**Background**

An operator of machine tools runs several thousand belt-driven axes and repairs them in its own workshop. It needs a low-inertia rotary AC servo motor that fits the existing mounts, drives and cables. Demand is about 1,500 a year.

**Goals**

- 13 N m continuous at standstill, and 39 N m peak for accelerating.
- Rated speed 3,000 rpm, with 3 kW continuous, from a 460 V class drive.
- At peak torque, the bare shaft accelerates at 7,500 rad/s² or more.
- Bearing life of 10,000 h at 3,000 rpm, under 850 N belt pull at the middle of the shaft extension and 300 N axial load.
- Bearings can be renewed in the workshop. The position sensor can be changed without soldering or opening the bearings.
- Purchase price of €1,400 or less.

**Constraints**

- Flange IEC FF165: pilot 130 mm, 3.5 mm high; four 12 mm holes on a 165 mm circle. The M10 socket screws are reached only from behind, along the motor.
- Shaft end of 24 mm diameter, ending 50 mm from the mounting face, with an 8 × 7 × 36 mm key and an M8 end thread.
- At most 325 mm long behind the mounting face. The body stays within a 180 mm square; connectors and lifting points may reach 140 mm above the shaft axis, mated plugs excepted.
- At most 30 kg, and liftable by hoist.
- The drives read a resolver (7 V, 5 kHz) and have a 24 V over-temperature input.
- Existing cables end in MIL-DTL-5015 plugs: shell 22 with seven contacts for power, shell 18 with ten for feedback.
- Air up to 40 °C, with coolant spray, oil mist and chips; IP65 with plugs mated. No cooling water or compressed air is available, and filters clog within weeks.

**Design reasoning**

## What the axis asks of the motor

Three cases size the motor. Standing still at 13 N m sets the heat. The 39 N m peak sets the current that the magnets must survive. The belt sets the bearings. Rated power is the milder case: 3,000 W at 314 rad/s is 9.5 N m.

The acceleration target allows 39 / 7,500 = 0.0052 kg m² of rotor inertia. Torque grows with rotor diameter squared times length, and inertia with its fourth power times length, so this target and the length limit close in on the rotor from both sides.

## Choosing the rotor between length and inertia

I take a stator bore of 86 mm and a stack of 150 mm. At 13 N m the shear in the gap is 13 / (2π × 0.043² × 0.15) = 7.5 kPa, which ferrite magnets can supply.

A rotor 10% smaller needs a stack of about 185 mm, and the motor becomes 329 mm long against 325 allowed. One 10% larger saves 26 mm, but its inertia rises by about a fifth and the acceleration falls to about 7,200 rad/s².

Rare-earth magnets would shorten the motor and lighten the rotor. They cost many times as much per kilogram as ferrite, and ferrite meets the targets, so the price decides for it. Twelve ferrite arcs of 109 g make four poles in three rows. Each row is turned a third of a slot pitch from the last, against cogging. Stainless pegs place the arcs, epoxy holds them, and a 0.4 mm glass band takes the roughly 0.4 kN that each pulls outward at 3,000 rpm. The gap is 1.0 mm from magnet to iron, and 0.6 mm over the band.

The magnets and the 2.6 kg steel core each add just under 0.002 kg m². With the shaft and small parts the rotor comes to about 0.0045.

## Winding for a 460 V drive

The stator has 300 laminations of 0.5 mm with 36 slots. Six groups of three concentric coils lie in two tiers, so that whole groups can be drawn in. Each slot holds 27 turns of two 1.0 mm wires.

I estimate 1.46 N m per ampere hot, which gives 13 / 1.46 = 8.9 A at standstill and 27 A at the peak. Cold, the motor generates about 336 V at 3,000 rpm, so rated power is within the drive's reach. Full peak torque is available only to about 2,600 rpm.

Slot liners, wedges and phase separators are aramid-polyester-aramid laminate for 180 °C. A bimetal switch on each phase opens at 160 °C, and the three in series feed the drive's 24 V input.

## Getting the heat out without a fan

A fan would allow a smaller motor, but chips and oil would foul it and it would be one more part to repair. The body is therefore closed and finned on all four sides.

The housing is extruded 6063-T6, 158 mm across the fins. An iron housing of this shape would weigh about 9.6 kg instead of 3.6 and bring the motor to about 33 kg. The extrusion also gives the fins and four corner channels without machining. An 8 mm hex key runs down these channels to the M10 screws. The top has seven grooves where the other sides have nine: beside nine, the lands for the eyebolts would be 14 mm wide, too narrow for their 20 mm collars.

Aluminium outgrows the steel stack as it warms. At 130 °C the difference is about 0.17 mm on 138 mm, so a plain 0.1 mm press fit would be loose. I join the stack at 160 °C with heat-conducting epoxy in the play. Once that has cured, the housing presses on the bond at every lower temperature. Four pins in a keyway clock the stack, and alone would carry the peak torque at 39 / 0.068 / 4 = 143 N each.

At standstill the winding loses about 340 W. At an estimated 0.25 K/W it averages 40 + 85 = 125 °C. At the worst rotor angle one phase carries √2 × 8.9 = 12.6 A and two thirds of the loss; its temperature must still be worked out. The two grooves left out on top cost about 2% of the surface, less than this estimate can resolve.

## Carrying the belt

The pull acts 48 mm ahead of the front bearing's middle, and the bearings are 206.5 mm apart. The front one carries 850 × 254.5 / 206.5 = 1,050 N and the rear one 200 N, plus the rotor's weight.

With 300 N axial and 140 N of spring preload, the front bearing's equivalent load is about 1.4 kN. A 6206 rated at 19.5 kN lasts (19.5 / 1.4)³ = 2,700 million turns, or 15,000 h at 3,000 rpm. Under the same equivalent load a 6205, rated at 14 kN, would reach only about 5,600 h.

The front bearing locates the shaft both ways, between a shoulder and a circlip on the shaft and between the bell and a screwed retainer. The rear 6205 slides against a wave spring as the parts warm, with an O-ring to keep its outer ring from creeping.

The shaft is C45. In the circlip groove, 28.6 mm across, the belt bends it to 850 × 40 / 2,297 = 15 MPa. At peak torque the hub side of the key sees about 35 MPa.

The front bell is sand-cast iron, which grows with the steel bearing and needs no insert. The rear bell carries little load and is gravity die cast in A356. Both moulds suit 1,500 a year.

## Sensor, wires and seals

A frameless size 21 resolver sits in a well behind the rear bearing. A nut holds its rotor. Three clamps hold its stator, which is turned to the commutation angle before they are tightened.

The receptacles stand on an 8 mm plate let into the top of the housing. Phase leads drop through a window onto the rear coil ends, and the earth lead has its own M4 screw in the housing. The screened feedback cable drops through a port in the rear bell, is tied down, and meets the resolver's leads in a latched plug.

O-rings seal both bells and the cover. Sponge gaskets seal the plate and receptacles, with 1 mm shims at the screws to set their squeeze. A two-lip seal closes the shaft end.

## Building it and opening it again

The stator goes hot into the housing from the front. The rotor is pressed into the front bell's bearing, and the two enter the stator together. The power receptacle's leads are dressed through the open rear end. The rear bell, resolver, feedback receptacle and cover follow, then the lip seal, nameplate, eyebolts and key.

For a new resolver, the repairer removes the cover, unplugs the leads and releases the clamps and nut. For new bearings, the resolver comes out first. The cable's tie is cut, the feedback receptacle is unscrewed and lifted with its cable, and the rear bell comes off. The rotor leaves forward with the front bell, and is pressed out of the front bearing once the lip seal and circlip are removed.

## Check against the brief

- **13 N m continuous:** to be tested at the worst angle; estimated average winding temperature 125 °C.
- **39 N m peak:** to be tested, including the magnets' resistance to 27 A. It falls away above about 2,600 rpm; if the buyer needs it up to 3,000, the winding must have fewer turns and draw more than 27 A.
- **3 kW at 3,000 rpm:** to be tested; estimated 105 °C.
- **Acceleration:** met by calculation, 39 / 0.0045 = 8,700 rad/s² against 7,500.
- **Bearing life:** met by calculation, 15,000 h against 10,000; grease life is to be tested.
- **Repair:** met for bearings and resolver.
- **Flange and shaft end:** met: pilot 130 × 3.5 mm, four 12 mm holes on 165 mm; shaft 24 mm, ending 50 mm from the face, key 8 × 7 × 36 mm, thread M8.
- **Drive and plugs:** resolver, switches and shells are as asked. The buyer must still confirm the pin assignment, and that the drives give 27 A.
- **Screw access:** not yet shown. The rear bell's rim leaves 0.4 mm beside an 8 mm key, which casting tolerance can use up; the rim must be relieved at the channels.
- **Length:** met, 294 mm of 325, over the cover screws.
- **Body:** met, 162 mm of 180, across the flange.
- **Height above the axis:** met, 115 mm of 140, at the eyebolts.
- **Mass:** met, 27 kg of 30.
- **Lifting:** met by calculation. In a straight lift each of the two M8 eyebolts carries about 130 N, and is rated for 140 kg, or 1,370 N. They are forged, because an eye bent from wire can open under a jerk and drop the motor. Their 20 mm collars seat fully on lands 22 mm wide. Before release they must still pass a proof load in the housing.
- **IP65, spray and 40 °C air:** to be tested.
- **Price:** not costed; parts and assembly must be priced against €1,400 before release. Ferrite magnets, the extruded housing and the sand-cast bell serve it.

Two other weak spots remain. Holding the full 13 N m at 3,000 rpm would bring the winding to an estimated 153 °C, close to the switches' 160 °C. And the stator is bonded in, so a burnt winding means a new housing and stator together; the buyer has yet to say whether that will do.

design.py (build123d, millimetres) builds the pieces and their assembly, and ends with product, the parts list, where each made piece names the folder of its shop programs. Its other words: bodies: what moves as one, the first standing still; joins: how the copies of a body hold; joints: a tree, each at 0 in the pose drawn; flexible: thin and springy; order: each copy with the way it comes from, and how far; show: about six seconds of the product at work; stands: false if it is held, hung or bolted down; mounted: what a wall, door or bench holds; part_of: the larger machine; in_place: wound, tied or threaded where it sits; carries: the load of its use; yearly: how many are made in a year; spec: the ratings, loads, sizes and flows of such a product; drives: what moves each axis; tools: tool points with their payload; harnesses: wires and cables with their ends, holds and runs, cut to length. Part 1 of 2:

FILE: design.py
"""AC servo motor, 13 N m, 3000 rpm, 460 V class: four ferrite poles, 36 slots, resolver feedback."""

import math

from build123d import *


# The motor's own frame is seen from behind: X to the right, Y up, Z along the shaft toward the rear.
# A size that ends in _AT is a station, the distance behind the mounting face.

# Fits and edges
LEAD, EDGE = 1, 0.5
SPIGOT_PLAY, LAND_PLAY, SLIDE_PLAY, CLAMP_DRAW = 0.09, 0.04, 0.02, 0.2
BEARING_GRIP, CORE_GRIP, KEY_GRIP, SEAL_GRIP = 0.01, 0.05, 0.03, 0.25  # interferences
RING_GRIP = 0.1  # aluminium over steel: full heat takes 0.07 of it
# The stator has a bonded shrink fit over its whole length. It is joined at 160 C, where the seat has 0.12 of play; heat-conducting epoxy for 180 C
# fills that play and sets there. Cooling draws the housing 0.22 tight on the glue (100 MPa in its wall), and 0.05 is left at 130 C:
# the bond is always under pressure, and friction alone would hold 800 N m.
SHRINK = 0.1
CLEAR = {3: 3.4, 4: 4.5, 6: 6.6, 8: 9}
PITCH = {3: 0.5, 4: 0.7, 6: 1, 8: 1.25}
TAP_DRILL = {3: 2.5, 4: 3.3, 6: 5, 8: 6.8}
WASHER_T = {3: 0.5, 4: 0.5, 12: 2.5}
DRILL_POINT, JIG_POINT = 140, 118
SPIGOT_L, CORD, CORD_GROOVE_W, CORD_GROOVE_H, CORD_BACK = 7, 2, 2.7, 1.5, 3  # O-ring spigots
DOWEL_D, DOWEL_L, DOWEL_DEPTH, DOWEL_TIGHT_D, DOWEL_SLIP_D = 4, 12, 6, 3.97, 4.1

# Flange: IEC 60072 FF165
FLANGE, FLANGE_R, FLANGE_T = 162, 29, 14.5
PILOT_D, PILOT_H, BOLT_CIRCLE, BOLT_HOLE = 130, 3.5, 165, 12
SPOT_FACE_D, SPOT_FACE_H = 18.5, 1.5  # for ISO 4762 M10 on an ISO 7092 washer
DISH_D, DISH_H = 100, 0.7
AXIS_HEIGHT = FLANGE / 2

# Housing
HOUSING_AT, HOUSING_L = 46, 230
BODY, SIDE, TUBE_D, CHANNEL_R = 158, 97.5, 152, 10
GROOVES, GROOVE_PITCH, GROOVE_W, FIN_R = 9, 7.9, 5.4, 0.6
GROOVE_DEEPEST, GROOVE_R = 8, 1
REAR_AT, TOP = HOUSING_AT + HOUSING_L, BODY / 2
GROOVE_XS = [(k - (GROOVES - 1) / 2) * GROOVE_PITCH for k in range(GROOVES)]
# Grooves, angle of the first side from the top, number of sides: on top the outermost two make way for the eyebolts' collars.
GROOVED = ((GROOVE_XS[1:-1], 0, 1), (GROOVE_XS, 90, 3))
FRONT_SEAT_D, REAR_SEAT_D = 140, 131  # the bore only narrows toward the rear, so that one cut makes all three seats

# Front bell
NECK_DRAFT, POCKET_DRAFT, POCKET_R, CAST_EDGE_R = 2.5, 1, 9, 1.2
NECK_SIDE, NECK_GROOVE_AT, NECK_GROOVE_W, NECK_GROOVE_END_W, NECK_FLOOR_DRAFT, NECK_RAMP = 98, 16.5, 4, 3, 1.5, 9
CAVITY_D, CAVITY_AT, HUB_D, CAVITY_DRAFT, CAST_R = 126, 11, 82, 2, 4
COIL_ROOM_D, COIL_ROOM_AT = REAR_SEAT_D, 12  # bored, to stay 3 clear of the winding
TIE_X, TIE_Y, TIE_M, TIE_BORE_D, TIE_BORE_H = 41, 69, 8, 14, 15
TIE_L, TIE_DEPTH = 50, 22
TIES = [(-TIE_X, TIE_Y), (TIE_Y, TIE_X), (TIE_X, -TIE_Y), (-TIE_Y, -TIE_X)]
FRONT_DOWEL = (-TIE_X, -TIE_Y)

# Seal and bearings
SEAL_BORE, SEAL_D, SEAL_W, SEAL_AT = 30, 52, 7, 3.5
SEAL_STOP_D, RELIEF_D = 44, 55
FRONT_BORE, FRONT_D, FRONT_W, FRONT_BEARING_AT = 30, 62, 16, 15  # 6206
REAR_BORE, REAR_D, REAR_W, REAR_BEARING_AT = 25, 52, 15, 222  # 6205
CLIP_T, CLIP_GROOVE_D, CLIP_GROOVE_W = 1.5, 28.6, 1.6  # DIN 471
RETAINER_AT = FRONT_BEARING_AT + FRONT_W
HUB_AT = RETAINER_AT - CLAMP_DRAW  # the outer ring stands proud, so that the retainer squeezes it
RETAINER_D, RETAINER_T, RETAINER_CIRCLE, RETAINER_M, RETAINER_DEPTH = 82, 4, 71, 4, 11
RACE_GROOVE_D, RACE_GROOVE_AT = 55.4, REAR_BEARING_AT + REAR_W / 2
SPRING_AT = REAR_BEARING_AT + REAR_W
SPRING_D, SPRING_BORE, SPRING_T, SPRING_ROOM, SPRING_H, WAVES = 51, 43.5, 0.6, 2.4, 2.8, 4

# Stator
STACK_AT, SHEETS, SHEET_T = 55, 300, 0.5
STATOR_D, STATOR_BORE, SLOTS, SLOT_CIRCLE, TOOTH_W, SLOT_MOUTH, TOOTH_TIP = 138, 86, 36, 122, 2.6, 2.6, 1
WELDS, WELD_NOTCH_D = 6, 3
# A keyway runs the whole length of the stack's underside, on a row of pins in the housing. They clock it from the mouth on, and alone would bear 39 N m at 23 MPa.
KEY_PINS, KEY_PIN_PITCH, KEY_PIN_H, KEY_PIN_PLAY = 4, 46, 2, 0.1
# The liner runs up under the tooth tips, and the legs of the U-shaped wedge lie inside it: 3.5 of creepage from wire to iron.
FILM_T, FILM_PLAY, CUFF, WEDGE_T, WEDGE_H, WEDGE_R = 0.25, 0.05, 3, 0.35, 3.5, 0.4
# A slot's 54 wires, 1.08 over the enamel, fill 69% of its 91 mm2 by n x d2 (46% in copper), and a group's 162 wires 74% of its bow's 254 mm2.
KNUCKLE_FROM, KNUCKLE_TO, COIL_END = 3.5, 10, 40
COIL_END_BORE, COIL_END_D, COIL_R, COIL_ARC = 89, 125, 3, 118
# Each group's ends are taped from slot to slot, down over the cuffs, so that two wraps lie wherever phases meet.
TAPE_T, TAPE_FROM, COIL_LEAD_D = 0.2, 0.5, 2.4
LACINGS, LACING_W, LACING_T = 12, 1, 0.5
SWITCH_W, SWITCH_L, SWITCH_H, SLEEVE_T, SLEEVE_LAP, SWITCH_TURN = 6.5, 12, 3.2, 0.3, 6, -30  # turned so far from the middle of its coil group
STACK_L, SLOT_ANGLE = SHEETS * SHEET_T, 360 / SLOTS
SLOT_SIN, SLOT_COS = math.sin(math.pi / SLOTS), math.cos(math.pi / SLOTS)
SLOT_CENTRE = (SLOT_CIRCLE + TOOTH_W) / 2 / (1 + SLOT_SIN)
SLOT_R = SLOT_CIRCLE / 2 - SLOT_CENTRE
WEDGE_FROM = STATOR_BORE / 2 + TOOTH_TIP
TIER_D = (COIL_END_BORE + COIL_END_D) / 2
SEPARATOR_D, SEPARATOR_W, SEPARATOR_ARC = TIER_D - FILM_T + FILM_PLAY, COIL_END - KNUCKLE_TO - 2 * COIL_R, 359
OUTER_TIER, INNER_TIER = (SEPARATOR_D + 2 * (FILM_T + TAPE_T), COIL_END_D), (COIL_END_BORE, SEPARATOR_D - 2 * (FILM_PLAY + TAPE_T))
OUTER_TIER_D, INNER_TIER_D = sum(OUTER_TIER) / 2, sum(INNER_TIER) / 2
STACK_MIDDLE_AT, STACK_END_AT = STACK_AT + STACK_L / 2, STACK_AT + STACK_L
KEY_PINS_AT = [STACK_MIDDLE_AT + (k - (KEY_PINS - 1) / 2) * KEY_PIN_PITCH for k in range(KEY_PINS)]
COILS_END_AT, SLEEVE_H = STACK_END_AT + COIL_END + TAPE_T, SWITCH_H + 2 * SLEEVE_T

# Rotor
POLES, MAGNET_ROWS, MAGNET_D, MAGNET_ARC, GLUE_LINE, BAND_T = 4, 3, 84, 75.5, 0.05, 0.4
CORE_D, CORE_BORE, STUB_D, RING_D, RING_T = 66, 40, 52, 83, 6
PEG_D, PEG_L, PEG_DEPTH, PEG_TIGHT_D = 8, 14, 6, 7.97  # a non-magnetic peg in each gap places the magnets within 0.15
BALANCE_HOLES, BALANCE_CIRCLE, BALANCE_M, BALANCE_L = 8, 69, 6, 8
MAGNET_L, CORE_AT, CORE_L = STACK_L / MAGNET_ROWS, STACK_AT - RING_T, STACK_L + 2 * RING_T
MAGNET_PLACES = [(STACK_AT + row * MAGNET_L, 360 * pole / POLES + row * SLOT_ANGLE / MAGNET_ROWS) for row in range(MAGNET_ROWS) for pole in range(POLES)]
PEG_PLACES = [(z + MAGNET_L / 2, angle + MAGNET_ARC / 2 + 180 / POLES) for z, angle in MAGNET_PLACES]

# Shaft end: IEC 60072, 24 mm, ending 50 from the mounting face, with a DIN 6885 key and a DIN 332 M8 centre
SHAFT_D, SHAFT_OUT, COLLAR_R, END_M, END_SINK_D = 24, 50, 0.8, 8, 9
COLLAR_AT = -PILOT_H - 1  # a hub of any size that is drawn up to the collar runs clear of the bell
KEY_W, KEY_H, KEY_L, KEY_AT, KEYWAY_H, KEY_ANGLE = 8, 7, 36, -48, 4, 34
END_DEPTH, FRONT_SHOULDER_D, STOP_D, STOP_L, REAR_SHOULDER_D, NECK_D = 19, 37, 46, 8, 31, 20
TAIL_M, TAIL_PITCH, TAIL_AT, TAIL_RELIEF_D, TAIL_RELIEF_W, CENTRE_D = 12, 1, 283, 10.5, 2.5, 4

# Resolver, size 21
RESOLVER_AT, RESOLVER_D, RESOLVER_BODY_D, RESOLVER_L, RESOLVER_STEP, RESOLVER_SEAT = 244, 52.4, 48, 26, 14.5, 12
SENSOR_AT, SENSOR_D, SENSOR_BORE, SENSOR_L, SENSOR_GAP = 246, 32, 15, 22, 0.3
CLAMP_CIRCLE, CLAMP_D, CLAMP_T, CLAMP_FOOT_D, CLAMP_M, CLAMP_DEPTH = 59.4, 10, 2.5, 6, 3, 7
CLAMP_FOOT_L = RESOLVER_STEP - RESOLVER_SEAT - CLAMP_DRAW
NUT_AT = SENSOR_AT + SENSOR_L

# Rear bell and cover
REAR_BELL_D, REAR_BELL_T, DIE_DRAFT = 155, 10, 2
EAR_X, EAR_Y, EAR_D, EAR_M, EAR_DEPTH = 63, 36, 15, 6, 18
EARS = [(EAR_X, EAR_Y), (-EAR_X, EAR_Y), (-EAR_X, -EAR_Y), (EAR_X, -EAR_Y)]
REAR_DOWEL = (-36, -61)
RIM_BORE, DRUM_D, DRUM_AT, NOSE_D, NOSE_AT, WELL_D, SPRING_STOP_D = 117, 90, 250, 66, 220, 78, 42
RIB_W, RIB_H = 11, 5
PORT_ANGLE, PORT_W, PORT_D = 130, 24, 68.5  # a cast port in the drum, plumb under the feedback receptacle, passes the resolver's plug
MOUNT_ANGLE, MOUNT_CIRCLE, MOUNT_W, MOUNT_L, MOUNT_H, MOUNT_FLOOR, MOUNT_SLOT = 185, 62, 8, 16, 8.5, 4, 5  # cable tie mount
WELL_AT = RESOLVER_AT + RESOLVER_SEAT
COVER_D, COVER_T, COVER_BORE, COVER_CIRCLE, COVER_M, COVER_DEPTH = 100, 4, 69, 90, 4, 10.5
PRY_W, PRY_H = 12, 1.5  # two notches under the rim take a screwdriver
COVER_AT = REAR_AT + REAR_BELL_T

# Connector plate and receptacles: MIL-DTL-5015 box mounts, shells 22 and 18
PLATE_AT, SOCKETS_AT, SOCKET_X, SOCKET_FLANGE_T, SOCKET_M = 213, 254, 26.5, 5, 3
PLATE_T, SOCKET_HOLE_D, SOCKET_DEPTH, SOCKET_TAIL, CUP_L = 8, 3.2, 7, 8, 4
GASKET_T, GASKET_GAP, SHIM_BORE, SHIM_D = 1.5, 1, 3.05, 6  # a shim round each screw carries its force, and sets the sponge's squeeze to a third
POWER = dict(x=SOCKET_X, flange=41.3, holes=31.75, barrel=34.9, height=27, tail=31, window=28, rim=42.5, pin=2.4)
FEEDBACK = dict(x=-SOCKET_X, flange=34.9, holes=27, barrel=28.6, height=25.5, tail=25, window=24, rim=35.5, pin=1.6)
SOCKETS = (POWER, FEEDBACK)
PLATE_L, STEP_Y, SOCKET_Y = REAR_AT - PLATE_AT, TOP - PLATE_T - GASKET_GAP, TOP + GASKET_GAP
STEP_AT = PLATE_AT - 0.2
EARTH_X, EARTH_AT, EARTH_Y, EARTH_M, EARTH_DEPTH, EARTH_POCKET_W, LUG_T = 31.5, 225, 65.2, 4, 9.5, 11, 0.8
CAP_H, CAP_WALL, CAP_TOP, CAP_BEAD = 17, 1.5, 1.2, 0.5
CAP_GRIP = 0.4

# Eyebolts and nameplate
EYE_X, EYE_AT, EYE_M, EYE_TURNS = 37.5, 127, 8, (90, 105)
EYE_D, EYE_BORE, EYE_COLLAR_D, EYE_COLLAR_H = 36, 20, 20, 6
EYE_IN, EYE_DEPTH = 13, 14  # the drill stops 2 short of the stator's seat
LABEL_AT, LABEL_L, LABEL_H, LABEL_T, LABEL_R = 134, 82, 96, 0.5, 2
RIVET_ALONG, RIVET_ACROSS, RIVET_HEAD_D = 62, 86, 4.6
RIVET_D, RIVET_L = 2.5, 6


def polar(r, angle):
    return r * math.cos(math.radians(angle)), r * math.sin(math.radians(angle))


def circle_of(d, count, start=0):
    return [polar(d / 2, start + 360 * k / count) for k in range(count)]


def slope(angle):
    return math.tan(math.radians(angle))


def outline(*corners):
    """Points (diameter, z) of a turned outline; a corner's third number is its chamfer."""
    points = []
    for k, (d, z, *cut) in enumerate(corners):
        if not cut:
            points.append((d, z))
            continue
        for to_d, to_z, *_ in (corners[k - 1], corners[(k + 1) % len(corners)]):
            share = cut[0] / math.hypot((to_d - d) / 2, to_z - z)
            points.append((d + (to_d - d) * share, z + (to_z - z) * share))
    return points


def section(points, rounded=(), radius=0):
    """The half section through these points (diameter, z), with the corners of those numbers rounded."""
    with BuildSketch(Plane.XZ) as sketch:
        Polygon(*[(d / 2, z) for d, z in points], align=None)
        if rounded:
            fillet([sketch.vertices().sort_by_distance((points[k][0] / 2, points[k][1], 0))[0] for k in rounded], radius)
    return sketch.sketch


def to_axis(points):
    """The half section between an outline and the axis."""
    return section([(0, points[0][1]), *points, (0, points[-1][1])])


def drill_depth(m, depth):
    """A tap drill runs two pitches past the thread."""
    return depth + 2 * PITCH[m]


def blind(d, depth, thread=None, point=DRILL_POINT):
    """The room of a drilled hole down from z = 0, with its point; thread is (diameter, depth)."""
    top = [(thread[0], 0), (thread[0], -thread[1]), (d, -thread[1])] if thread else [(d, 0)]
    with BuildPart() as room:
        revolve(section([(0, 0), *top, (d, -depth), (0, -depth - d / 2 / slope(point / 2))]), Axis.Z)
    return room.part


def tapped(m, depth):
    return blind(TAP_DRILL[m], drill_depth(m, depth), (m, depth))


def cord_groove(d, z):
    """The section of an O-ring groove about z, in a spigot for a bore of d."""
    root, half = d - 2 * CORD_GROOVE_H, CORD_GROOVE_W / 2
    return section([(root, z - half), (d, z - half), (d, z + half), (root, z + half)])


def upright(x, y, z):
    """A place on top of the motor: its z points up, its y to the rear, its x to the right as seen from the shaft."""
    return Plane((x, y, z), x_dir=(-1, 0, 0), z_dir=(0, 1, 0)).location


def sideways(x, y, z):
    """A place on the nameplate's side: its z points outward, its x toward the shaft end."""
    return Plane((x, y, z), x_dir=(0, 0, -1), z_dir=(1, 0, 0)).location


def radial(d, angle, z):
    """A place on a diameter, with its z pointing outward."""
    return Rot(0, 0, angle) * sideways(d / 2, 0, z)


UP = (Align.CENTER, Align.CENTER, Align.MIN)
DOWN = (Align.CENTER, Align.CENTER, Align.MAX)

# Hole patterns
BOLTS = circle_of(BOLT_CIRCLE, 4, 45)
RETAINER_HOLES = circle_of(RETAINER_CIRCLE, 3, 90)
CLAMP_HOLES = circle_of(CLAMP_CIRCLE, 3, 100)
MOUNT_HOLE = polar(MOUNT_CIRCLE / 2, MOUNT_ANGLE)
COVER_HOLES = circle_of(COVER_CIRCLE, 4, 45)
RIVETS = [(y * RIVET_ACROSS / 2, LABEL_AT + (LABEL_L + z * RIVET_ALONG) / 2) for y, z in ((1, -1), (1, 1), (-1, 1), (-1, -1))]
# The outer screws of the receptacles pass through the plate and hold it to the housing; the inner ones end in the plate.
OUTER_SCREWS = [(s["x"] + math.copysign(s["holes"] / 2, s["x"]), SOCKETS_AT + k * s["holes"] / 2) for s in SOCKETS for k in (-1, 1)]
INNER_SCREWS = [(s["x"] - math.copysign(s["holes"] / 2, s["x"]), SOCKETS_AT + k * s["holes"] / 2) for s in SOCKETS for k in (-1, 1)]
POWER["pins"] = dict(zip("ABCDEFG", [*circle_of(17, 6, 30), (0, 0)]))
FEEDBACK["pins"] = dict(zip("ABCDEFGHIJ", [*circle_of(15, 8), *circle_of(5.5, 2)]))

# Turned outlines
PILOT = outline((DISH_D, -PILOT_H), (PILOT_D, -PILOT_H, LEAD), (PILOT_D, 0))
SEAL_SEAT = outline((DISH_D, DISH_H - PILOT_H), (SEAL_D, DISH_H - PILOT_H, EDGE), (SEAL_D, SEAL_AT + SEAL_W), (SEAL_STOP_D, SEAL_AT + SEAL_W))[1:]
FRONT_SEAT = outline((HUB_D, HUB_AT), (FRONT_D, HUB_AT, EDGE), (FRONT_D, FRONT_BEARING_AT), (RELIEF_D, FRONT_BEARING_AT),
                     (RELIEF_D, FRONT_BEARING_AT - 1), (SEAL_STOP_D, FRONT_BEARING_AT - 1), (SEAL_STOP_D, SEAL_AT))[1:]
COIL_ROOM = outline((FRONT_SEAT_D, HOUSING_AT + SPIGOT_L), (COIL_ROOM_D, HOUSING_AT + SPIGOT_L, LEAD), (COIL_ROOM_D, COIL_ROOM_AT), (CAVITY_D - 2 * CAST_R, COIL_ROOM_AT))[1:]
FRONT_SPIGOT = outline((CAVITY_D, HOUSING_AT + SPIGOT_L), (FRONT_SEAT_D - SPIGOT_PLAY, HOUSING_AT + SPIGOT_L, EDGE), (FRONT_SEAT_D - SPIGOT_PLAY, HOUSING_AT))
STATOR_FROM, STATOR_TO = STACK_AT - HOUSING_AT, STACK_END_AT - HOUSING_AT
HOUSING_BORE = outline((TUBE_D, 0), (FRONT_SEAT_D, 0, LEAD), (FRONT_SEAT_D, SPIGOT_L + EDGE), (STATOR_D - SHRINK, STATOR_FROM), (STATOR_D - SHRINK, STATOR_TO),
                       (REAR_SEAT_D, STATOR_TO), (REAR_SEAT_D, HOUSING_L, LEAD), (TUBE_D, HOUSING_L))[1:-1]
REAR_SPIGOT = outline((RIM_BORE, -SPIGOT_L), (REAR_SEAT_D - SPIGOT_PLAY, -SPIGOT_L, EDGE), (REAR_SEAT_D - SPIGOT_PLAY, 0))
REAR_SEAT = [(d, z - REAR_AT) for d, z in outline(
    (NOSE_D, NOSE_AT), (REAR_D + SLIDE_PLAY, NOSE_AT, LEAD), (REAR_D + SLIDE_PLAY, SPRING_AT + SPRING_ROOM),
    (SPRING_STOP_D, SPRING_AT + SPRING_ROOM), (SPRING_STOP_D, RESOLVER_AT + 3))[1:]]
WELL = [(d, z - REAR_AT) for d, z in outline(
    (COVER_D, COVER_AT), (WELL_D, COVER_AT, LEAD), (WELL_D, WELL_AT), (RESOLVER_D, WELL_AT, EDGE), (RESOLVER_D, RESOLVER_AT), (SPRING_STOP_D, RESOLVER_AT))[1:]]
COVER_OUTSIDE = outline((COVER_BORE, -SPIGOT_L), (WELL_D - SPIGOT_PLAY, -SPIGOT_L, EDGE), (WELL_D - SPIGOT_PLAY, 0), (COVER_D, 0), (COVER_D, COVER_T, EDGE), (0, COVER_T))
SHAFT_FRONT = outline((0, -SHAFT_OUT), (SHAFT_D, -SHAFT_OUT, LEAD), (SHAFT_D, COLLAR_AT), (SEAL_BORE - LAND_PLAY, COLLAR_AT, LEAD),
                      (SEAL_BORE - LAND_PLAY, FRONT_BEARING_AT - 1), (FRONT_BORE + BEARING_GRIP, FRONT_BEARING_AT - EDGE), (FRONT_BORE + BEARING_GRIP, RETAINER_AT),
                      (FRONT_SHOULDER_D, RETAINER_AT, EDGE), (FRONT_SHOULDER_D, CORE_AT - STOP_L), (STOP_D, CORE_AT - STOP_L, EDGE), (STOP_D, CORE_AT))
SHAFT_REAR = outline((0, TAIL_AT), (TAIL_M, TAIL_AT, LEAD), (TAIL_M, NUT_AT - EDGE), (SENSOR_BORE - SLIDE_PLAY, NUT_AT - EDGE, EDGE), (SENSOR_BORE - SLIDE_PLAY, SENSOR_AT),
                     (NECK_D, SENSOR_AT), (NECK_D, SPRING_AT + LEAD), (REAR_BORE + BEARING_GRIP, SPRING_AT + LEAD, LEAD), (REAR_BORE + BEARING_GRIP, REAR_BEARING_AT),
                     (REAR_SHOULDER_D, REAR_BEARING_AT), (REAR_SHOULDER_D, CORE_AT + CORE_L), (CORE_BORE + CORE_GRIP, CORE_AT + CORE_L, LEAD),
                     (CORE_BORE + CORE_GRIP, CORE_AT), (STOP_D, CORE_AT))
CORE_END = outline((CORE_BORE, 0), (STUB_D + RING_GRIP, 0, EDGE), (STUB_D + RING_GRIP, RING_T), (CORE_D, RING_T))[1:]


def neck_grooves(back, xs):
    """The room of one side's grooves in the front bell, open to station back: they taper toward the flange, between round-nosed fins."""
    nose_r = (GROOVE_PITCH - NECK_GROOVE_W) / 2
    nose_at, end_at = HOUSING_AT - EDGE - nose_r, NECK_GROOVE_AT + NECK_GROOVE_END_W / 2
    floor = lambda z: (TUBE_D + 2 * (HOUSING_AT - z) * slope(NECK_FLOOR_DRAFT), z)
    with BuildPart() as grooves:
        with BuildSketch(Plane.XZ.offset(CAVITY_D / 2)):
            with BuildLine():
                for x in xs:
                    left = Line((x - NECK_GROOVE_W / 2, nose_at), (x - NECK_GROOVE_END_W / 2, end_at))
                    end = TangentArc(left @ 1, (x + NECK_GROOVE_END_W / 2, end_at), tangent=left % 1)
                    right = Line(end @ 1, (x + NECK_GROOVE_W / 2, nose_at))
                    if x != xs[-1]:
                        TangentArc(right @ 1, right @ 1 + (2 * nose_r, 0), tangent=right % 1)
                mouth = right @ 1 + (right % 1) * (back + 1 - nose_at)
                Polyline(right @ 1, mouth, (-mouth.X, mouth.Y), (-(right @ 1).X, nose_at))
            make_face()
        extrude(amount=(FLANGE - CAVITY_D) / 2)
        revolve(to_axis([floor(0), floor(back + 2)]), Axis.Z, mode=Mode.SUBTRACT)
        split(bisect_by=Plane((0, GROOVE_DEEPEST - TOP, HOUSING_AT), z_dir=(0, -1, slope(NECK_RAMP))))
    return grooves.part


def bell_skin(front, back):
    """The cast outside of the front bell between two stations: flange, drafted neck, bolt pockets and grooves."""
    grow, pocket = -front * slope(NECK_DRAFT), FLANGE - NECK_SIDE
    grooves = [(neck_grooves(back, xs), first + 180, sides) for xs, first, sides in GROOVED]  # they are drawn on the underside
    with BuildPart() as skin:
        with BuildSketch(Plane.XY.offset(front)):
            RectangleRounded(FLANGE + 2 * grow, FLANGE + 2 * grow, FLANGE_R + grow)
        extrude(amount=back - front, taper=NECK_DRAFT)
        with BuildSketch(Plane.XY.offset(FLANGE_T)):
            with GridLocations(FLANGE, FLANGE, 2, 2):
                RectangleRounded(pocket, pocket, POCKET_R)
        extrude(amount=back, taper=-POCKET_DRAFT, mode=Mode.SUBTRACT)
        floors = skin.edges().filter_by_position(Axis.Z, FLANGE_T - EDGE, FLANGE_T + EDGE)
        corners = [e for e in skin.edges().filter_by_position(Axis.Z, FLANGE_T + 1, back - 1) if math.hypot(e.center().X, e.center().Y) > BOLT_CIRCLE / 2 + POCKET_R - EDGE]
        fillet([*floors, *corners], CAST_EDGE_R)
        for room, first, sides in grooves:
            with PolarLocations(0, sides, first, 90 * sides):
                add(room, mode=Mode.SUBTRACT)
    return skin.part


def bell_cavity(hub_top, back):
    """The section of the cast room round the bearing hub, which takes the front coil ends."""
    wall = lambda z: (CAVITY_D - 2 * (HOUSING_AT + SPIGOT_L - z) * slope(CAVITY_DRAFT), z)
    hub = lambda z: (HUB_D + 2 * (RETAINER_AT - z) * slope(CAVITY_DRAFT), z)
    return section([(0, back), wall(back), wall(CAVITY_AT), hub(CAVITY_AT), hub(hub_top), (0, hub_top)], (2, 3), CAST_R)


def dish(front):
    """The section of the shallow cast recess in the pilot."""
    floor = DISH_H - PILOT_H
    return to_axis([(DISH_D - 2 * DISH_H, floor), (DISH_D - 2 * DISH_H + 2 * (floor - front), front)])


def make_front_bell():
    skin, screw_hole, dowel_hole = bell_skin(0, HOUSING_AT), tapped(RETAINER_M, RETAINER_DEPTH), blind(DOWEL_SLIP_D, DOWEL_DEPTH + 1)
    coil_room = section([*COIL_ROOM, (COIL_ROOM[-1][0], COIL_ROOM[0][1])])
    with BuildPart() as bell:
        add(skin)
        revolve(to_axis(PILOT), Axis.Z)
        revolve(to_axis(FRONT_SPIGOT), Axis.Z)
        for room in (dish(-PILOT_H - 1), bell_cavity(HUB_AT, STACK_AT), coil_room, to_axis(SEAL_SEAT), to_axis(FRONT_SEAT), cord_groove(FRONT_SEAT_D, HOUSING_AT + CORD_BACK)):
            revolve(room, Axis.Z, mode=Mode.SUBTRACT)
        with Locations(*BOLTS):
            Hole(BOLT_HOLE / 2)
            with Locations((0, 0, FLANGE_T - SPOT_FACE_H)):
                Cylinder(SPOT_FACE_D / 2, FLANGE_T, align=UP, mode=Mode.SUBTRACT)
        with Locations(*TIES):
            Hole(CLEAR[TIE_M] / 2)
            Cylinder(TIE_BORE_D / 2, TIE_BORE_H, align=UP, mode=Mode.SUBTRACT)
        with Locations(*[(x, y, HUB_AT) for x, y in RETAINER_HOLES]):
            add(screw_hole, mode=Mode.SUBTRACT)
        with Locations((*FRONT_DOWEL, HOUSING_AT)):
            add(dowel_hole, mode=Mode.SUBTRACT)
    return bell.part


def housing_profile():
    """The outside of the extrusion: a tube with four finned sides, and a channel at each corner for the mounting bolts' key."""
    with BuildSketch() as profile:
        Rectangle(BODY, SIDE)
        Rectangle(SIDE, BODY)
        Circle(TUBE_D / 2)
        fillet([v for v in profile.vertices() if math.hypot(v.X, v.Y) < TOP], CHANNEL_R)
        for xs, first, sides in GROOVED:
            with PolarLocations(0, sides, first, 90 * sides):
                with Locations(*[(x, max(TOP - GROOVE_DEEPEST, math.sqrt(TUBE_D**2 / 4 - x**2))) for x in xs]):
                    RectangleRounded(GROOVE_W, 2 * GROOVE_DEEPEST, GROOVE_R, align=(Align.CENTER, Align.MIN), mode=Mode.SUBTRACT)
        fillet([v for v in profile.vertices() if max(abs(v.X), abs(v.Y)) > TOP - 0.1], FIN_R)
    return profile.sketch


def make_housing():
    dowel_hole = blind(DOWEL_TIGHT_D, DOWEL_DEPTH + 1)
    holes = [
        (tapped(TIE_M, TIE_DEPTH), [Pos(x, y) * Rot(180, 0, 0) for x, y in TIES]),
        (tapped(EAR_M, EAR_DEPTH), [Pos(x, y, HOUSING_L) for x, y in EARS]),
        (dowel_hole, [Pos(*FRONT_DOWEL) * Rot(180, 0, 0), Pos(*REAR_DOWEL, HOUSING_L)]),
        (tapped(EYE_M, EYE_DEPTH), [upright(x, TOP, EYE_AT - HOUSING_AT) for x in (EYE_X, -EYE_X)]),
        (tapped(SOCKET_M, SOCKET_DEPTH), [upright(x, STEP_Y, z - HOUSING_AT) for x, z in OUTER_SCREWS]),
        (tapped(EARTH_M, EARTH_DEPTH), [upright(EARTH_X, EARTH_Y, EARTH_AT - HOUSING_AT)]),
        (blind(DOWEL_TIGHT_D, DOWEL_L), [Pos(0, -TOP, z - HOUSING_AT) * Rot(90, 0, 0) for z in KEY_PINS_AT]),
        (blind(RIVET_D, RIVET_L + 1), [sideways(TOP, y, z - HOUSING_AT) for y, z in RIVETS]),
    ]
    with BuildPart() as housing:
        extrude(housing_profile(), HOUSING_L)
        chamfer(housing.faces().sort_by(Axis.Z)[0].edges(), EDGE)  # the seam at the front bell
        revolve(to_axis(HOUSING_BORE), Axis.Z, mode=Mode.SUBTRACT)
        with Locations((0, STEP_Y, STEP_AT - HOUSING_AT)):
            Box(BODY, BODY, HOUSING_L, align=(Align.CENTER, Align.MIN, Align.MIN), mode=Mode.SUBTRACT)
        for socket in SOCKETS:
            with Locations(upright(socket["x"], STEP_Y, SOCKETS_AT - HOUSING_AT)):
                Cylinder(socket["window"] / 2, STEP_Y / 2, align=DOWN, mode=Mode.SUBTRACT)
        with BuildSketch(upright(EARTH_X, EARTH_Y, (EARTH_AT + SOCKETS_AT) / 2 - HOUSING_AT)):
            SlotCenterToCenter(SOCKETS_AT - EARTH_AT, EARTH_POCKET_W, rotation=90)
        extrude(amount=TOP - EARTH_Y, mode=Mode.SUBTRACT)
        for hole, places in holes:
            with Locations(*places):
                add(hole, mode=Mode.SUBTRACT)
    return housing.part


def rear_bell_skin(stock=0):
    """The rear bell without its bores: eared disc, spigot rim, ribs, resolver drum with its port, and bearing nose, with stock on the turned faces."""
    drum, nose, lean = DRUM_AT - REAR_AT, NOSE_AT - REAR_AT, 2 * slope(DIE_DRAFT)
    rim = [(REAR_SEAT_D + 2 * stock, -SPIGOT_L - stock), (REAR_SEAT_D + 2 * stock + SPIGOT_L * lean, -stock)] if stock else REAR_SPIGOT[1:]
    with BuildPart() as skin:
        with BuildSketch(Plane.XY.offset(-stock)) as disc:
            Circle((REAR_BELL_D + stock * lean) / 2)
            with Locations(*EARS):
                Circle((EAR_D + stock * lean) / 2)
            fillet([v for v in disc.vertices() if abs(v.Y) > 1 and math.hypot(v.X, v.Y) < REAR_BELL_D / 2 + 0.2], CAST_R)
        extrude(amount=REAR_BELL_T + 2 * stock, taper=DIE_DRAFT)
        revolve(to_axis([(RIM_BORE, nose - stock), (RIM_BORE, rim[0][1]), *rim]), Axis.Z)
        deep = nose - stock - 1
        hollow = [(NOSE_D + (deep - nose) * lean, deep), (NOSE_D + (drum - nose) * lean, drum), (DRUM_D, drum), (DRUM_D - drum * lean, 0),
                  (RIM_BORE - SPIGOT_L * lean, 0), (RIM_BORE - (deep + SPIGOT_L) * lean, deep)]
        revolve(section(hollow, (1, 2, 3, 4), CAST_R - 1), Axis.Z, mode=Mode.SUBTRACT)
        with BuildSketch():
            with PolarLocations((DRUM_D + RIM_BORE) / 4, 4, 45):
                Rectangle((RIM_BORE - DRUM_D) / 2 + 2, RIB_W)
        extrude(amount=RIB_H, dir=(0, 0, -1), taper=2 * DIE_DRAFT)
        with BuildSketch(Plane.XY.offset(drum - CAST_R)) as port:
            with PolarLocations(0, 1, PORT_ANGLE):
                Rectangle(DRUM_D / 2 + CAST_R, PORT_W, align=(Align.MIN, Align.CENTER))
            Circle(PORT_D / 2, mode=Mode.SUBTRACT)
            fillet(port.vertices(), CAST_EDGE_R)
        extrude(amount=CAST_R - drum - RIB_H - EDGE, taper=DIE_DRAFT, mode=Mode.SUBTRACT)
    return skin.part


def make_rear_bell():
    skin, groove = rear_bell_skin(), RACE_GROOVE_AT - REAR_AT
    holes = [
        (tapped(COVER_M, COVER_DEPTH), [Pos(x, y, REAR_BELL_T) for x, y in COVER_HOLES]),
        (tapped(CLAMP_M, CLAMP_DEPTH), [Pos(x, y, WELL_AT - REAR_AT) for x, y in [*CLAMP_HOLES, MOUNT_HOLE]]),
    ]
    with BuildPart() as bell:
        add(skin)
        for room in (to_axis(REAR_SEAT), to_axis(WELL), cord_groove(REAR_SEAT_D, -CORD_BACK)):
            revolve(room, Axis.Z, mode=Mode.SUBTRACT)
        with Locations((0, 0, groove)):
            Cylinder(RACE_GROOVE_D / 2, CORD_GROOVE_W, mode=Mode.SUBTRACT)
        with Locations(*EARS):
            Hole(CLEAR[EAR_M] / 2)
        with Locations(REAR_DOWEL):
            Hole(DOWEL_SLIP_D / 2)
        for hole, places in holes:
            with Locations(*places):
                add(hole, mode=Mode.SUBTRACT)
    return bell.part


def make_rear_cover():
    with BuildPart() as cover:
        revolve(section([*COVER_OUTSIDE, (0, 0), (COVER_BORE, 0)]), Axis.Z)
        revolve(cord_groove(WELL_D, -CORD_BACK), Axis.Z, mode=Mode.SUBTRACT)
        with Locations(*COVER_HOLES):
            Hole(CLEAR[COVER_M] / 2)
        with PolarLocations(COVER_D / 2, 2):
            Cylinder(PRY_W / 2, PRY_H, align=UP, mode=Mode.SUBTRACT)
    return cover.part


def make_bearing_retainer():
    with BuildPart() as retainer:
        Cylinder(RETAINER_D / 2, RETAINER_T, align=UP)
        Hole(RELIEF_D / 2)
        with Locations(*RETAINER_HOLES):
            Hole(CLEAR[RETAINER_M] / 2)
    return retainer.part


def on_plate(places):
    """Places (X, station) in the connector plate's own frame, whose origin lies between the receptacles."""
    return [(-x, z - SOCKETS_AT) for x, z in places]


def plate_outline(hole_d):
    """Outline and openings that the connector plate and its gasket share."""
    with BuildSketch() as plan:
        with Locations((0, PLATE_AT + PLATE_L / 2 - SOCKETS_AT)):
            RectangleRounded(SIDE, PLATE_L, FIN_R)
        for socket in SOCKETS:
            with Locations((-socket["x"], 0)):
                Circle(socket["tail"] / 2 + EDGE, mode=Mode.SUBTRACT)
        with Locations(*on_plate(OUTER_SCREWS)):
            Circle(hole_d / 2, mode=Mode.SUBTRACT)
    return plan.sketch


def make_connector_plate():
    with BuildPart() as plate:
        extrude(plate_outline(CLEAR[SOCKET_M]), PLATE_T)
        with Locations(*on_plate(INNER_SCREWS)):
            Hole(SOCKET_M / 2)
    return plate.part


def make_plate_gasket():
    with BuildPart() as gasket:
        extrude(plate_outline(SHIM_D), GASKET_T)
    return gasket.part


def socket_gasket(socket):
    with BuildPart() as gasket:
        with BuildSketch():
            RectangleRounded(socket["flange"] + 2, socket["flange"] + 2, 2)
            Circle(socket["tail"] / 2 + EDGE, mode=Mode.SUBTRACT)
            with GridLocations(socket["holes"], socket["holes"], 2, 2):
                Circle(SHIM_D / 2, mode=Mode.SUBTRACT)
        extrude(amount=GASKET_T)
    return gasket.part


def make_power_gasket():
    return socket_gasket(POWER)


def make_feedback_gasket():
    return socket_gasket(FEEDBACK)


def make_receptacle(socket):
    """Shell, keyed insert, pins and solder cups; the flange's underside is z = 0."""
    bore, floor = socket["barrel"] / 2 - 2, socket["height"] - 16
    with BuildPart() as shell:
        with BuildSketch():
            RectangleRounded(socket["flange"], socket["flange"], (socket["flange"] - socket["holes"]) / 2)
            with GridLocations(socket["holes"], socket["holes"], 2, 2):
                Circle(SOCKET_HOLE_D / 2, mode=Mode.SUBTRACT)
        extrude(amount=SOCKET_FLANGE_T)
        revolve(section(outline((0, -SOCKET_TAIL), (socket["tail"], -SOCKET_TAIL, EDGE), (socket["tail"], 1), (socket["barrel"] + 1.5, 1),
                                (socket["barrel"] + 1.5, SOCKET_FLANGE_T + 2.5, EDGE), (socket["barrel"], SOCKET_FLANGE_T + 2.5), (socket["barrel"], socket["height"], LEAD),
                                (2 * bore, socket["height"]), (2 * bore, floor), (0, floor))), Axis.Z)
        with Locations((0, bore, floor)):
            Box(2, 2.4, 14, align=UP)
        with Locations(*socket["pins"].values()):
            with Locations((0, 0, floor)):
                Cylinder(socket["pin"] / 2, 11, align=UP)
            with Locations((0, 0, -SOCKET_TAIL)):
                Cylinder(socket["pin"] / 2 + EDGE, CUP_L, align=DOWN)
    return shell.part


def cap_outside(socket):
    """A cap's outer outline: a bead at the mouth and a pull rim on top. The inside of its top is z = 0."""
    d, mouth = socket["barrel"] + 2 * CAP_WALL, CAP_TOP - CAP_H
    return [(d + 2 * CAP_BEAD, mouth), (d + 2 * CAP_BEAD, mouth + 1), (d, mouth + 2), (d, -1), (d + 2, 0), (socket["rim"], 0), (socket["rim"], CAP_TOP)]


def cap_inside(socket):
    """A cap's inner outline: a flared mouth, and a band that grips the barrel."""
    d, mouth = socket["barrel"] - CAP_GRIP, CAP_TOP - CAP_H
    return [(d - 1, 0), (d, -EDGE), (d, -3.4), (d + 0.7, mouth + 1), (d + 1.7, mouth)]


def cap(socket):
    with BuildPart() as part:
        revolve(section([*cap_outside(socket), (0, CAP_TOP), (0, 0), *cap_inside(socket)]), Axis.Z)
    return part.part


def make_power_cap():
    return cap(POWER)


def make_feedback_cap():
    return cap(FEEDBACK)


def make_nameplate():
    with BuildPart() as plate:
        with BuildSketch():
            RectangleRounded(LABEL_L, LABEL_H, LABEL_R)
            with GridLocations(RIVET_ALONG, RIVET_ACROSS, 2, 2):
                Circle(RIVET_D / 2 + 0.15, mode=Mode.SUBTRACT)
        extrude(amount=LABEL_T)
    return plate.part


def slot_flank(x, inset=0):
    """The point at x on a slot's flank, or on a line so far inside it. The slot lies along +X."""
    return x, (x * SLOT_SIN - TOOTH_W / 2 - inset) / SLOT_COS


def slot_shape(start, inset=0):
    """A round-bottomed slot between parallel teeth, from x = start outward."""
    r = SLOT_R - inset
    (x0, y0), (x1, y1) = slot_flank(start, inset), slot_flank(SLOT_CENTRE - r * SLOT_SIN, inset)
    with BuildSketch() as slot:
        with BuildLine():
            Polyline((x1, y1), (x0, y0), (x0, -y0), (x1, -y1))
            ThreePointArc((x1, -y1), (SLOT_CENTRE + r, 0), (x1, y1))
        make_face()
    return slot.sketch


def slot_top(inset, height):
    """The room under the tooth tips, up to that height: the outside of a wedge, or what lies so far inside it."""
    (x0, y0), (x1, y1) = slot_flank(WEDGE_FROM + inset, FILM_T + inset), slot_flank(WEDGE_FROM + height, FILM_T + inset)
    with BuildSketch() as top:
        Polygon((x0, y0), (x0, -y0), (x1, -y1), (x1, y1), align=None)
        fillet(top.vertices().group_by(Axis.X)[0], WEDGE_R + WEDGE_T - inset)
    return top.sketch


def make_lamination():
    slot = slot_shape(WEDGE_FROM)
    with BuildPart() as sheet:
        with BuildSketch():
            Circle(STATOR_D / 2)
            Circle(STATOR_BORE / 2, mode=Mode.SUBTRACT)
            with PolarLocations(0, SLOTS, SLOT_ANGLE / 2):
                add(slot, mode=Mode.SUBTRACT)
            with PolarLocations(STATOR_BORE / 2, SLOTS, SLOT_ANGLE / 2):
                Rectangle(3 * TOOTH_TIP, SLOT_MOUTH, mode=Mode.SUBTRACT)
            with PolarLocations(STATOR_D / 2, WELDS, 30):
                Circle(WELD_NOTCH_D / 2, mode=Mode.SUBTRACT)
            with Locations((0, -STATOR_D / 2)):
                Rectangle(DOWEL_D + KEY_PIN_PLAY, 2 * KEY_PIN_H + EDGE, mode=Mode.SUBTRACT)
        extrude(amount=SHEET_T)
    return sheet.part


def slot_film(outer, inner):
    """A channel of insulation between two sections, as long as the stack and both cuffs."""
    with BuildPart() as film:
        with BuildSketch():
            add(outer)
            add(inner, mode=Mode.SUBTRACT)
        extrude(amount=STACK_L + 2 * CUFF)
    return film.part


def make_slot_liner():
    return slot_film(slot_shape(WEDGE_FROM), slot_shape(STATOR_BORE / 2, FILM_T))


def make_slot_wedge():
    return slot_film(slot_top(0, WEDGE_H), slot_top(WEDGE_T, WEDGE_H + 1))


def make_phase_separator():
    outside = SEPARATOR_D + 2 * FILM_T
    with BuildPart() as strip:
        revolve(section([(SEPARATOR_D, 0), (outside, 0), (outside, SEPARATOR_W), (SEPARATOR_D, SEPARATOR_W)]), Axis.Z, SEPARATOR_ARC)
    return strip.part


def coil_end(tier, start, skin=0):
    """One end of a coil group, from z = start above the stack: two knuckles, and the bow between the tier's diameters, with that skin all round."""
    inner, outer, top = tier[0] - 2 * skin, tier[1] + 2 * skin, COIL_END + skin
    mouth, bottom, low, high = 2 * (WEDGE_FROM - skin), SLOT_CIRCLE + 2 * skin, KNUCKLE_FROM + 1.5, KNUCKLE_TO - EDGE
    spread = 2 * math.degrees(skin / WEDGE_FROM)
    arc, arch_arc = COIL_ARC + spread, 2 * 360 / POLES - COIL_ARC - spread
    knuckle = section([(inner, top), (inner, high + skin / 2), (mouth, low + skin / 2), (mouth, start), (bottom, start), (bottom, low), (outer, high), (outer, top)], (0, 7), COIL_R + skin)
    arch = section([(inner - EDGE, top), (inner - EDGE, KNUCKLE_TO - skin), (outer + EDGE, KNUCKLE_TO - skin), (outer + EDGE, top),
                    (STATOR_D, top), (STATOR_D, -1), (STATOR_BORE, -1), (STATOR_BORE, top)], (1, 2), COIL_R + skin)
    with BuildPart() as end:
        revolve(knuckle.rotate(Axis.Z, -arc / 2), Axis.Z, arc)
        revolve(arch.rotate(Axis.Z, -arch_arc / 2), Axis.Z, arch_arc, mode=Mode.SUBTRACT)
    return end.part


def coil_group(tier):
    """Three concentric coils over 7, 9 and 11 slots, about the stack's middle."""
    lined, wedged, end = slot_shape(WEDGE_FROM + WEDGE_H, FILM_T), slot_top(WEDGE_T, WEDGE_H + 1), coil_end(tier, KNUCKLE_FROM)
    with BuildPart() as group:
        with Locations(*STACK_ENDS):
            add(end)
        with BuildSketch():
            with Locations(*[Rot(0, 0, angle) for angle in COIL_SIDES]):
                add(lined)
                add(wedged)
        extrude(amount=STACK_L / 2 + KNUCKLE_FROM + 1, both=True)
    return group.part


def make_outer_coil_group():
    return coil_group(OUTER_TIER)


def make_inner_coil_group():
    return coil_group(INNER_TIER)


def make_end_tape(tier, leads=False):
    """The wrap on one end of a coil group. At the rear, the group's two leads come out between its turns."""
    wrapped, bare = coil_end(tier, TAPE_FROM, TAPE_T), coil_end(tier, 0)
    with BuildPart() as tape:
        add(wrapped)
        add(bare, mode=Mode.SUBTRACT)
        if leads:
            with Locations(*[(*polar(sum(tier) / 4, angle), COIL_END) for angle in (START, FINISH)]):
                Cylinder(COIL_LEAD_D / 2, 4 * TAPE_T, mode=Mode.SUBTRACT)
    return tape.part


def make_lacing(over=0):
    """A turn of cord round both tiers, above the stack's face; over is the height of what it ties onto the outer one."""
    inner, outer, top, middle, half = COIL_END_BORE / 2 - TAPE_T, COIL_END_D / 2 + TAPE_T, COIL_END + TAPE_T, OUTER_TIER_D / 2, SWITCH_W / 2 + SLEEVE_T
    crown = [(middle + half, top + over), (middle - half, top + over)] if over else []
    with BuildPart() as cord:
        with BuildSketch(Plane.XZ):
            held = Polygon((inner, top), (inner, KNUCKLE_FROM), (outer, KNUCKLE_FROM), (outer, top), *crown, align=None)
            offset(amount=LACING_T)
            add(held, mode=Mode.SUBTRACT)
        extrude(amount=LACING_W / 2, both=True)
    return cord.part


def make_thermal_switch():
    """The case, and the potted neck from which its leads leave toward -Y."""
    with BuildPart() as switch:
        Box(SWITCH_W, SWITCH_L, SWITCH_H)
        fillet(switch.edges().filter_by(Axis.Y), 1)
        Box(SWITCH_W - 2, SWITCH_L / 2 + SLEEVE_LAP, SWITCH_H - 1, align=(Align.CENTER, Align.MAX, Align.CENTER))
    return switch.part


def make_switch_sleeve():
    with BuildPart() as sleeve:
        for wall, mode in ((SLEEVE_T, Mode.ADD), (0, Mode.SUBTRACT)):
            with BuildSketch(Plane.XZ.offset(SWITCH_L / 2 + SLEEVE_LAP)):
                RectangleRounded(SWITCH_W + 2 * wall, SWITCH_H + 2 * wall, 1 + wall)
            extrude(amount=-SWITCH_L - SLEEVE_LAP - wall, mode=mode)
    return sleeve.part


def make_tie_mount():
    """A saddle along Y: the screw lies sunk in it, and the tie passes through its slot."""
    with BuildPart() as mount:
        Box(MOUNT_W, MOUNT_L, MOUNT_H, align=UP)
        fillet(mount.edges().filter_by(Axis.Z), 1)
        with Locations((0, 0, MOUNT_H)):
            CounterBoreHole(CLEAR[CLAMP_M] / 2, CLAMP_M, MOUNT_H - MOUNT_FLOOR)
        with Locations((0, MOUNT_SLOT, MOUNT_H - 2)):
            Box(MOUNT_W, 3, 1.4, mode=Mode.SUBTRACT)
    return mount.part


def make_shaft():
    end_hole = tapped(END_M, END_DEPTH)
    with BuildPart() as shaft:
        revolve(section([*SHAFT_FRONT, *SHAFT_REAR[-2::-1]], [SHAFT_FRONT.index((SHAFT_D, COLLAR_AT))], COLLAR_R), Axis.Z)
        for d, z, w in ((CLIP_GROOVE_D, FRONT_BEARING_AT - CLIP_GROOVE_W, CLIP_GROOVE_W), (TAIL_RELIEF_D, NUT_AT - EDGE, TAIL_RELIEF_W)):
            revolve(section([(d, z), (STOP_D, z), (STOP_D, z + w), (d, z + w)]), Axis.Z, mode=Mode.SUBTRACT)
        with Locations(Pos(0, 0, -SHAFT_OUT) * Rot(180, 0, 0)):
            add(end_hole, mode=Mode.SUBTRACT)
            Cone(0, END_SINK_D / 2, END_SINK_D / 2 * slope(60), align=DOWN, mode=Mode.SUBTRACT)
        with Locations((0, 0, TAIL_AT)):
            Cone(0, CENTRE_D / 2, CENTRE_D / 2 * slope(60), align=DOWN, mode=Mode.SUBTRACT)
        with BuildSketch(upright(0, SHAFT_D / 2 - KEYWAY_H, KEY_AT)):
            SlotCenterToCenter(2 * KEY_L, KEY_W - KEY_GRIP, rotation=90)
        extrude(amount=KEY_H, mode=Mode.SUBTRACT)
    return shaft.part


def make_key():
    with BuildPart() as key:
        Box(KEY_W, KEY_H, KEY_L, align=(Align.CENTER, Align.MIN, Align.MIN))
        chamfer(key.edges(), 0.4)
    return key.part


def make_rotor_core():
    bore = [(CORE_BORE + 2 * LEAD, CORE_L), (CORE_BORE, CORE_L - LEAD), (CORE_BORE, LEAD), (CORE_BORE + 2 * LEAD, 0)]
    peg_hole = blind(PEG_TIGHT_D, PEG_DEPTH + 1, point=JIG_POINT)
    with BuildPart() as core:
        revolve(section([*CORE_END, *[(d, CORE_L - z) for d, z in CORE_END[::-1]], *bore]), Axis.Z)
        with Locations(*[radial(CORE_D, angle, z - CORE_AT) for z, angle in PEG_PLACES]):
            add(peg_hole, mode=Mode.SUBTRACT)
    return core.part


def make_balance_ring():
    with BuildPart() as ring:
        Cylinder(RING_D / 2, RING_T, align=UP)
        Hole(STUB_D / 2)
        chamfer(ring.edges().filter_by(GeomType.CIRCLE), EDGE)
        with PolarLocations(BALANCE_CIRCLE / 2, BALANCE_HOLES):
            Hole(BALANCE_M / 2)
    return ring.part


def make_magnet():
    seat = CORE_D + 2 * GLUE_LINE
    with BuildPart() as magnet:
        revolve(section(outline((seat, GLUE_LINE), (MAGNET_D, GLUE_LINE, EDGE), (MAGNET_D, MAGNET_L - GLUE_LINE, EDGE), (seat, MAGNET_L - GLUE_LINE))), Axis.Z, MAGNET_ARC)
    return magnet.part


def ring(bore, d, width, edge=0):
    with BuildPart() as part:
        Cylinder(d / 2, width, align=UP)
        Hole(bore / 2)
        if edge:
            chamfer(part.edges().filter_by(GeomType.CIRCLE), edge)
    return part.part


def make_rotor_band():
    return ring(MAGNET_D, MAGNET_D + 2 * BAND_T, STACK_L)


def make_resolver_rotor():
    return ring(SENSOR_BORE, SENSOR_D, SENSOR_L, EDGE)


def make_washer(m):
    """ISO 7089; M4 is a DIN 137 spring washer, pressed flat."""
    return ring(*{3: (3.2, 7), 4: (4.3, 9), 12: (13, 24)}[m], WASHER_T[m])


def make_shim():
    """DIN 988"""
    return ring(SHIM_BORE, SHIM_D, GASKET_GAP)


def make_bearing(bore, d, width):
    """A deep-groove bearing: the inner ring, and the outer ring with its balls and seals."""
    circle, ball = (bore + d) / 2, 0.3 * (d - bore)
    land, shoulder = circle - 0.6 * ball, circle + 0.6 * ball
    inner_ring, outer_ring, shield = ring(bore, land, width, EDGE), ring(shoulder, d, width, EDGE), ring(land + 0.4, shoulder + 1, 1)
    with BuildPart() as inner:
        add(inner_ring)
        with Locations((0, 0, width / 2)):
            Torus(circle / 2, ball / 2 + 0.05, mode=Mode.SUBTRACT)
    with BuildPart() as outer:
        add(outer_ring)
        with Locations((0, 0, 0.8), (0, 0, width - 1.8)):
            add(shield)
        with Locations((0, 0, width / 2)):
            Torus(circle / 2, ball / 2)
    return inner.part, outer.part


def make_resolver_stator():
    bore, seat = SENSOR_D + 2 * SENSOR_GAP, RESOLVER_D - SLIDE_PLAY
    with BuildPart() as stator:
        revolve(section(outline((bore, 0, EDGE), (seat, 0, EDGE), (seat, RESOLVER_STEP), (RESOLVER_BODY_D, RESOLVER_STEP), (RESOLVER_BODY_D, RESOLVER_L, EDGE), (bore, RESOLVER_L))), Axis.Z)
    return stator.part

def make_resolver_clamp():
    with BuildPart() as clamp:
        Cylinder(CLAMP_D / 2, CLAMP_T, align=UP)
        Cylinder(CLAMP_FOOT_D / 2, CLAMP_FOOT_L, align=DOWN)
        Hole(CLEAR[CLAMP_M] / 2)
    return clamp.part


def make_shaft_seal():
    """The outer lip faces the weather, so that a jet or the suction of cooling presses it shut; grease fills the room between the lips."""
    lip, rim = SEAL_BORE - 0.5, SEAL_D + SEAL_GRIP
    outer_lip = [(SEAL_BORE + 3, 2), (SEAL_BORE - 0.3, EDGE), (SEAL_BORE - 0.3, 0), (SEAL_BORE + 3, 0.7), (SEAL_BORE + 4, 0)]
    with BuildPart() as seal:
        revolve(section(outline(*outer_lip, (rim, 0), (rim, SEAL_W, EDGE), (SEAL_D - 5, SEAL_W), (SEAL_D - 5, 2), (SEAL_BORE + 5, 2),
                                (SEAL_BORE + 5, SEAL_W - 1), (SEAL_BORE + 1.5, SEAL_W - 1), (lip, SEAL_W - 2))), Axis.Z)
    return seal.part


def make_circlip():
    with BuildPart() as clip:
        with BuildSketch():
            with Locations((0, -0.7)):
                Circle(CLIP_GROOVE_D / 2 + 2.8)
            with Locations((-3.5, 16.5), (3.5, 16.5)):
                Circle(2.5)
                Circle(1, mode=Mode.SUBTRACT)
            Circle(CLIP_GROOVE_D / 2, mode=Mode.SUBTRACT)
            Rectangle(2.4, CLIP_GROOVE_D, align=(Align.CENTER, Align.MIN), mode=Mode.SUBTRACT)
        extrude(amount=CLIP_T)
    return clip.part


def make_wave_spring():
    swing, steps = (SPRING_H - SPRING_T) / 2, 8 * WAVES
    with BuildPart() as spring:
        with BuildLine():
            rims = [Spline(*[(*polar(d / 2, 360 * k / steps), swing * math.cos(k * math.pi / 4) - SPRING_T / 2) for k in range(steps)], periodic=True) for d in (SPRING_BORE, SPRING_D)]
        add(Solid.extrude(Face.make_surface_from_curves(*rims), (0, 0, SPRING_T)))
    return spring.part


def make_o_ring(bore):
    with BuildPart() as part:
        Torus((bore + CORD) / 2, CORD / 2)
    return part.part


def make_eyebolt():
    """DIN 580; the collar's seat is z = 0."""
    thick = (EYE_D - EYE_BORE) / 2
    with BuildPart() as bolt:
        with Locations(Pos(0, 0, EYE_D / 2) * Rot(0, -90, 0)):
            Torus((EYE_D - thick) / 2, thick / 2)
        revolve(section(outline((0, -EYE_IN), (EYE_M, -EYE_IN, EDGE), (EYE_M, 0), (EYE_COLLAR_D, 0), (EYE_COLLAR_D, EYE_COLLAR_H, EDGE), (0, EYE_COLLAR_H))), Axis.Z)
    return bolt.part


def make_cap_screw(m, length):
    """ISO 4762"""
    head, key = {3: (5.5, 2.5), 4: (7, 3), 6: (10, 5), 8: (13, 6)}[m]
    with BuildPart() as screw:
        revolve(section(outline((0, -length), (m, -length, 0.08 * m), (m, 0), (head, 0), (head, m, 0.1 * m), (0, m))), Axis.Z)
        with BuildSketch(Plane.XY.offset(m)):
            RegularPolygon(key / 2, 6, major_radius=False)
        extrude(amount=-0.55 * m, mode=Mode.SUBTRACT)
    return screw.part


def make_pan_screw(m, length):
    """ISO 7045"""
    head, height = {3: (5.6, 2.4), 4: (8, 3.1)}[m]
    with BuildPart() as screw:
        revolve(section(outline((0, -length), (m, -length, 0.12 * m), (m, 0), (head, 0), (head, height), (0, height)), (5,), height / 2), Axis.Z)
        with BuildSketch(Plane.XY.offset(height)):
            Rectangle(m, m / 5)
            Rectangle(m / 5, m)
        extrude(amount=-height / 2, mode=Mode.SUBTRACT)
    return screw.part


def make_nut(m, flats, height):
    with BuildPart() as part:
        with BuildSketch():
            RegularPolygon(flats / 2, 6, major_radius=False)
        extrude(amount=height)
        revolve(section([(m, 0), (flats - 0.2, 0), (flats + 4, 1.2), (flats + 4, height - 1.2), (flats - 0.2, height), (m, height)]), Axis.Z, mode=Mode.INTERSECT)
    return part.part


def make_set_screw(m, length):
    """ISO 4026"""
    with BuildPart() as screw:
        revolve(section(outline((0, -length), (m, -length, 0.1 * m), (m, 0), (0, 0))), Axis.Z)
        with BuildSketch():
            RegularPolygon(m / 4, 6, major_radius=False)
        extrude(amount=-m / 2, mode=Mode.SUBTRACT)
    return screw.part


def make_dowel(d, length):
    """ISO 2338"""
    with BuildPart() as pin:
        Cylinder(d / 2, length, align=UP)
        chamfer(pin.edges().filter_by(GeomType.CIRCLE), d / 10)
    return pin.part


def make_drive_rivet():
    with BuildPart() as rivet:
        revolve(section(outline((0, -RIVET_L), (RIVET_D, -RIVET_L, 0.3), (RIVET_D, 0), (RIVET_HEAD_D, 0), (RIVET_HEAD_D, 1.6), (0, 1.6)), (5,), 1.5), Axis.Z)
    return rivet.part


MOTOR = Plane((0, 0, AXIS_HEIGHT), x_dir=(-1, 0, 0), z_dir=(0, 1, 0)).location
FORWARD = Rot(180, 0, 0)
SLOT_ANGLES = [(k + 0.5) * SLOT_ANGLE for k in range(SLOTS)]
OUTER_GROUPS, INNER_GROUPS = (60, 180, 300), (240, 0, 120)  # middles, for phases U, W, V: the two groups of a phase lie opposite
COIL_SIDES = [way * span * SLOT_ANGLE / 2 for span in (7, 9, 11) for way in (1, -1)]
START, FINISH = min(COIL_SIDES), max(COIL_SIDES)
STACK_ENDS = (FORWARD * Pos(0, 0, STACK_L / 2), Pos(0, 0, STACK_L / 2))  # from its middle, looking outward
LACING_ANGLES = [360 * k // LACINGS for k in range(LACINGS)]
SWITCH_ANGLES = [middle + SWITCH_TURN for middle in OUTER_GROUPS]
LACED = [(end, angle) for end in (0, 1) for angle in LACING_ANGLES if not (end and angle in SWITCH_ANGLES)]


def at(station, x=0, y=0, turn=0):
    """A place in the product, by the motor's own frame."""
    return MOTOR * Location((x, y, station), (0, 0, turn))


def on_rotor(station, turn=0):
    return at(station, turn=turn - KEY_ANGLE)


def on_top(x, y, station):
    return MOTOR * upright(x, y, station)


if __name__ == "__main__":
    lamination, liner, wedge, separator, lacing = make_lamination(), make_slot_liner(), make_slot_wedge(), make_phase_separator(), make_lacing()
    outer_coils, inner_coils = make_outer_coil_group(), make_inner_coil_group()
    outer_front, outer_rear, inner_front, inner_rear = (make_end_tape(tier, leads) for tier in (OUTER_TIER, INNER_TIER) for leads in (False, True))
    switch, sleeve, switch_lacing = make_thermal_switch(), make_switch_sleeve(), make_lacing(SLEEVE_H)
    peg, balance_screw = make_dowel(PEG_D, PEG_L), make_set_screw(BALANCE_M, BALANCE_L)
    magnet, balance_ring, eyebolt, dowel, rivet = make_magnet(), make_balance_ring(), make_eyebolt(), make_dowel(DOWEL_D, DOWEL_L), make_drive_rivet()
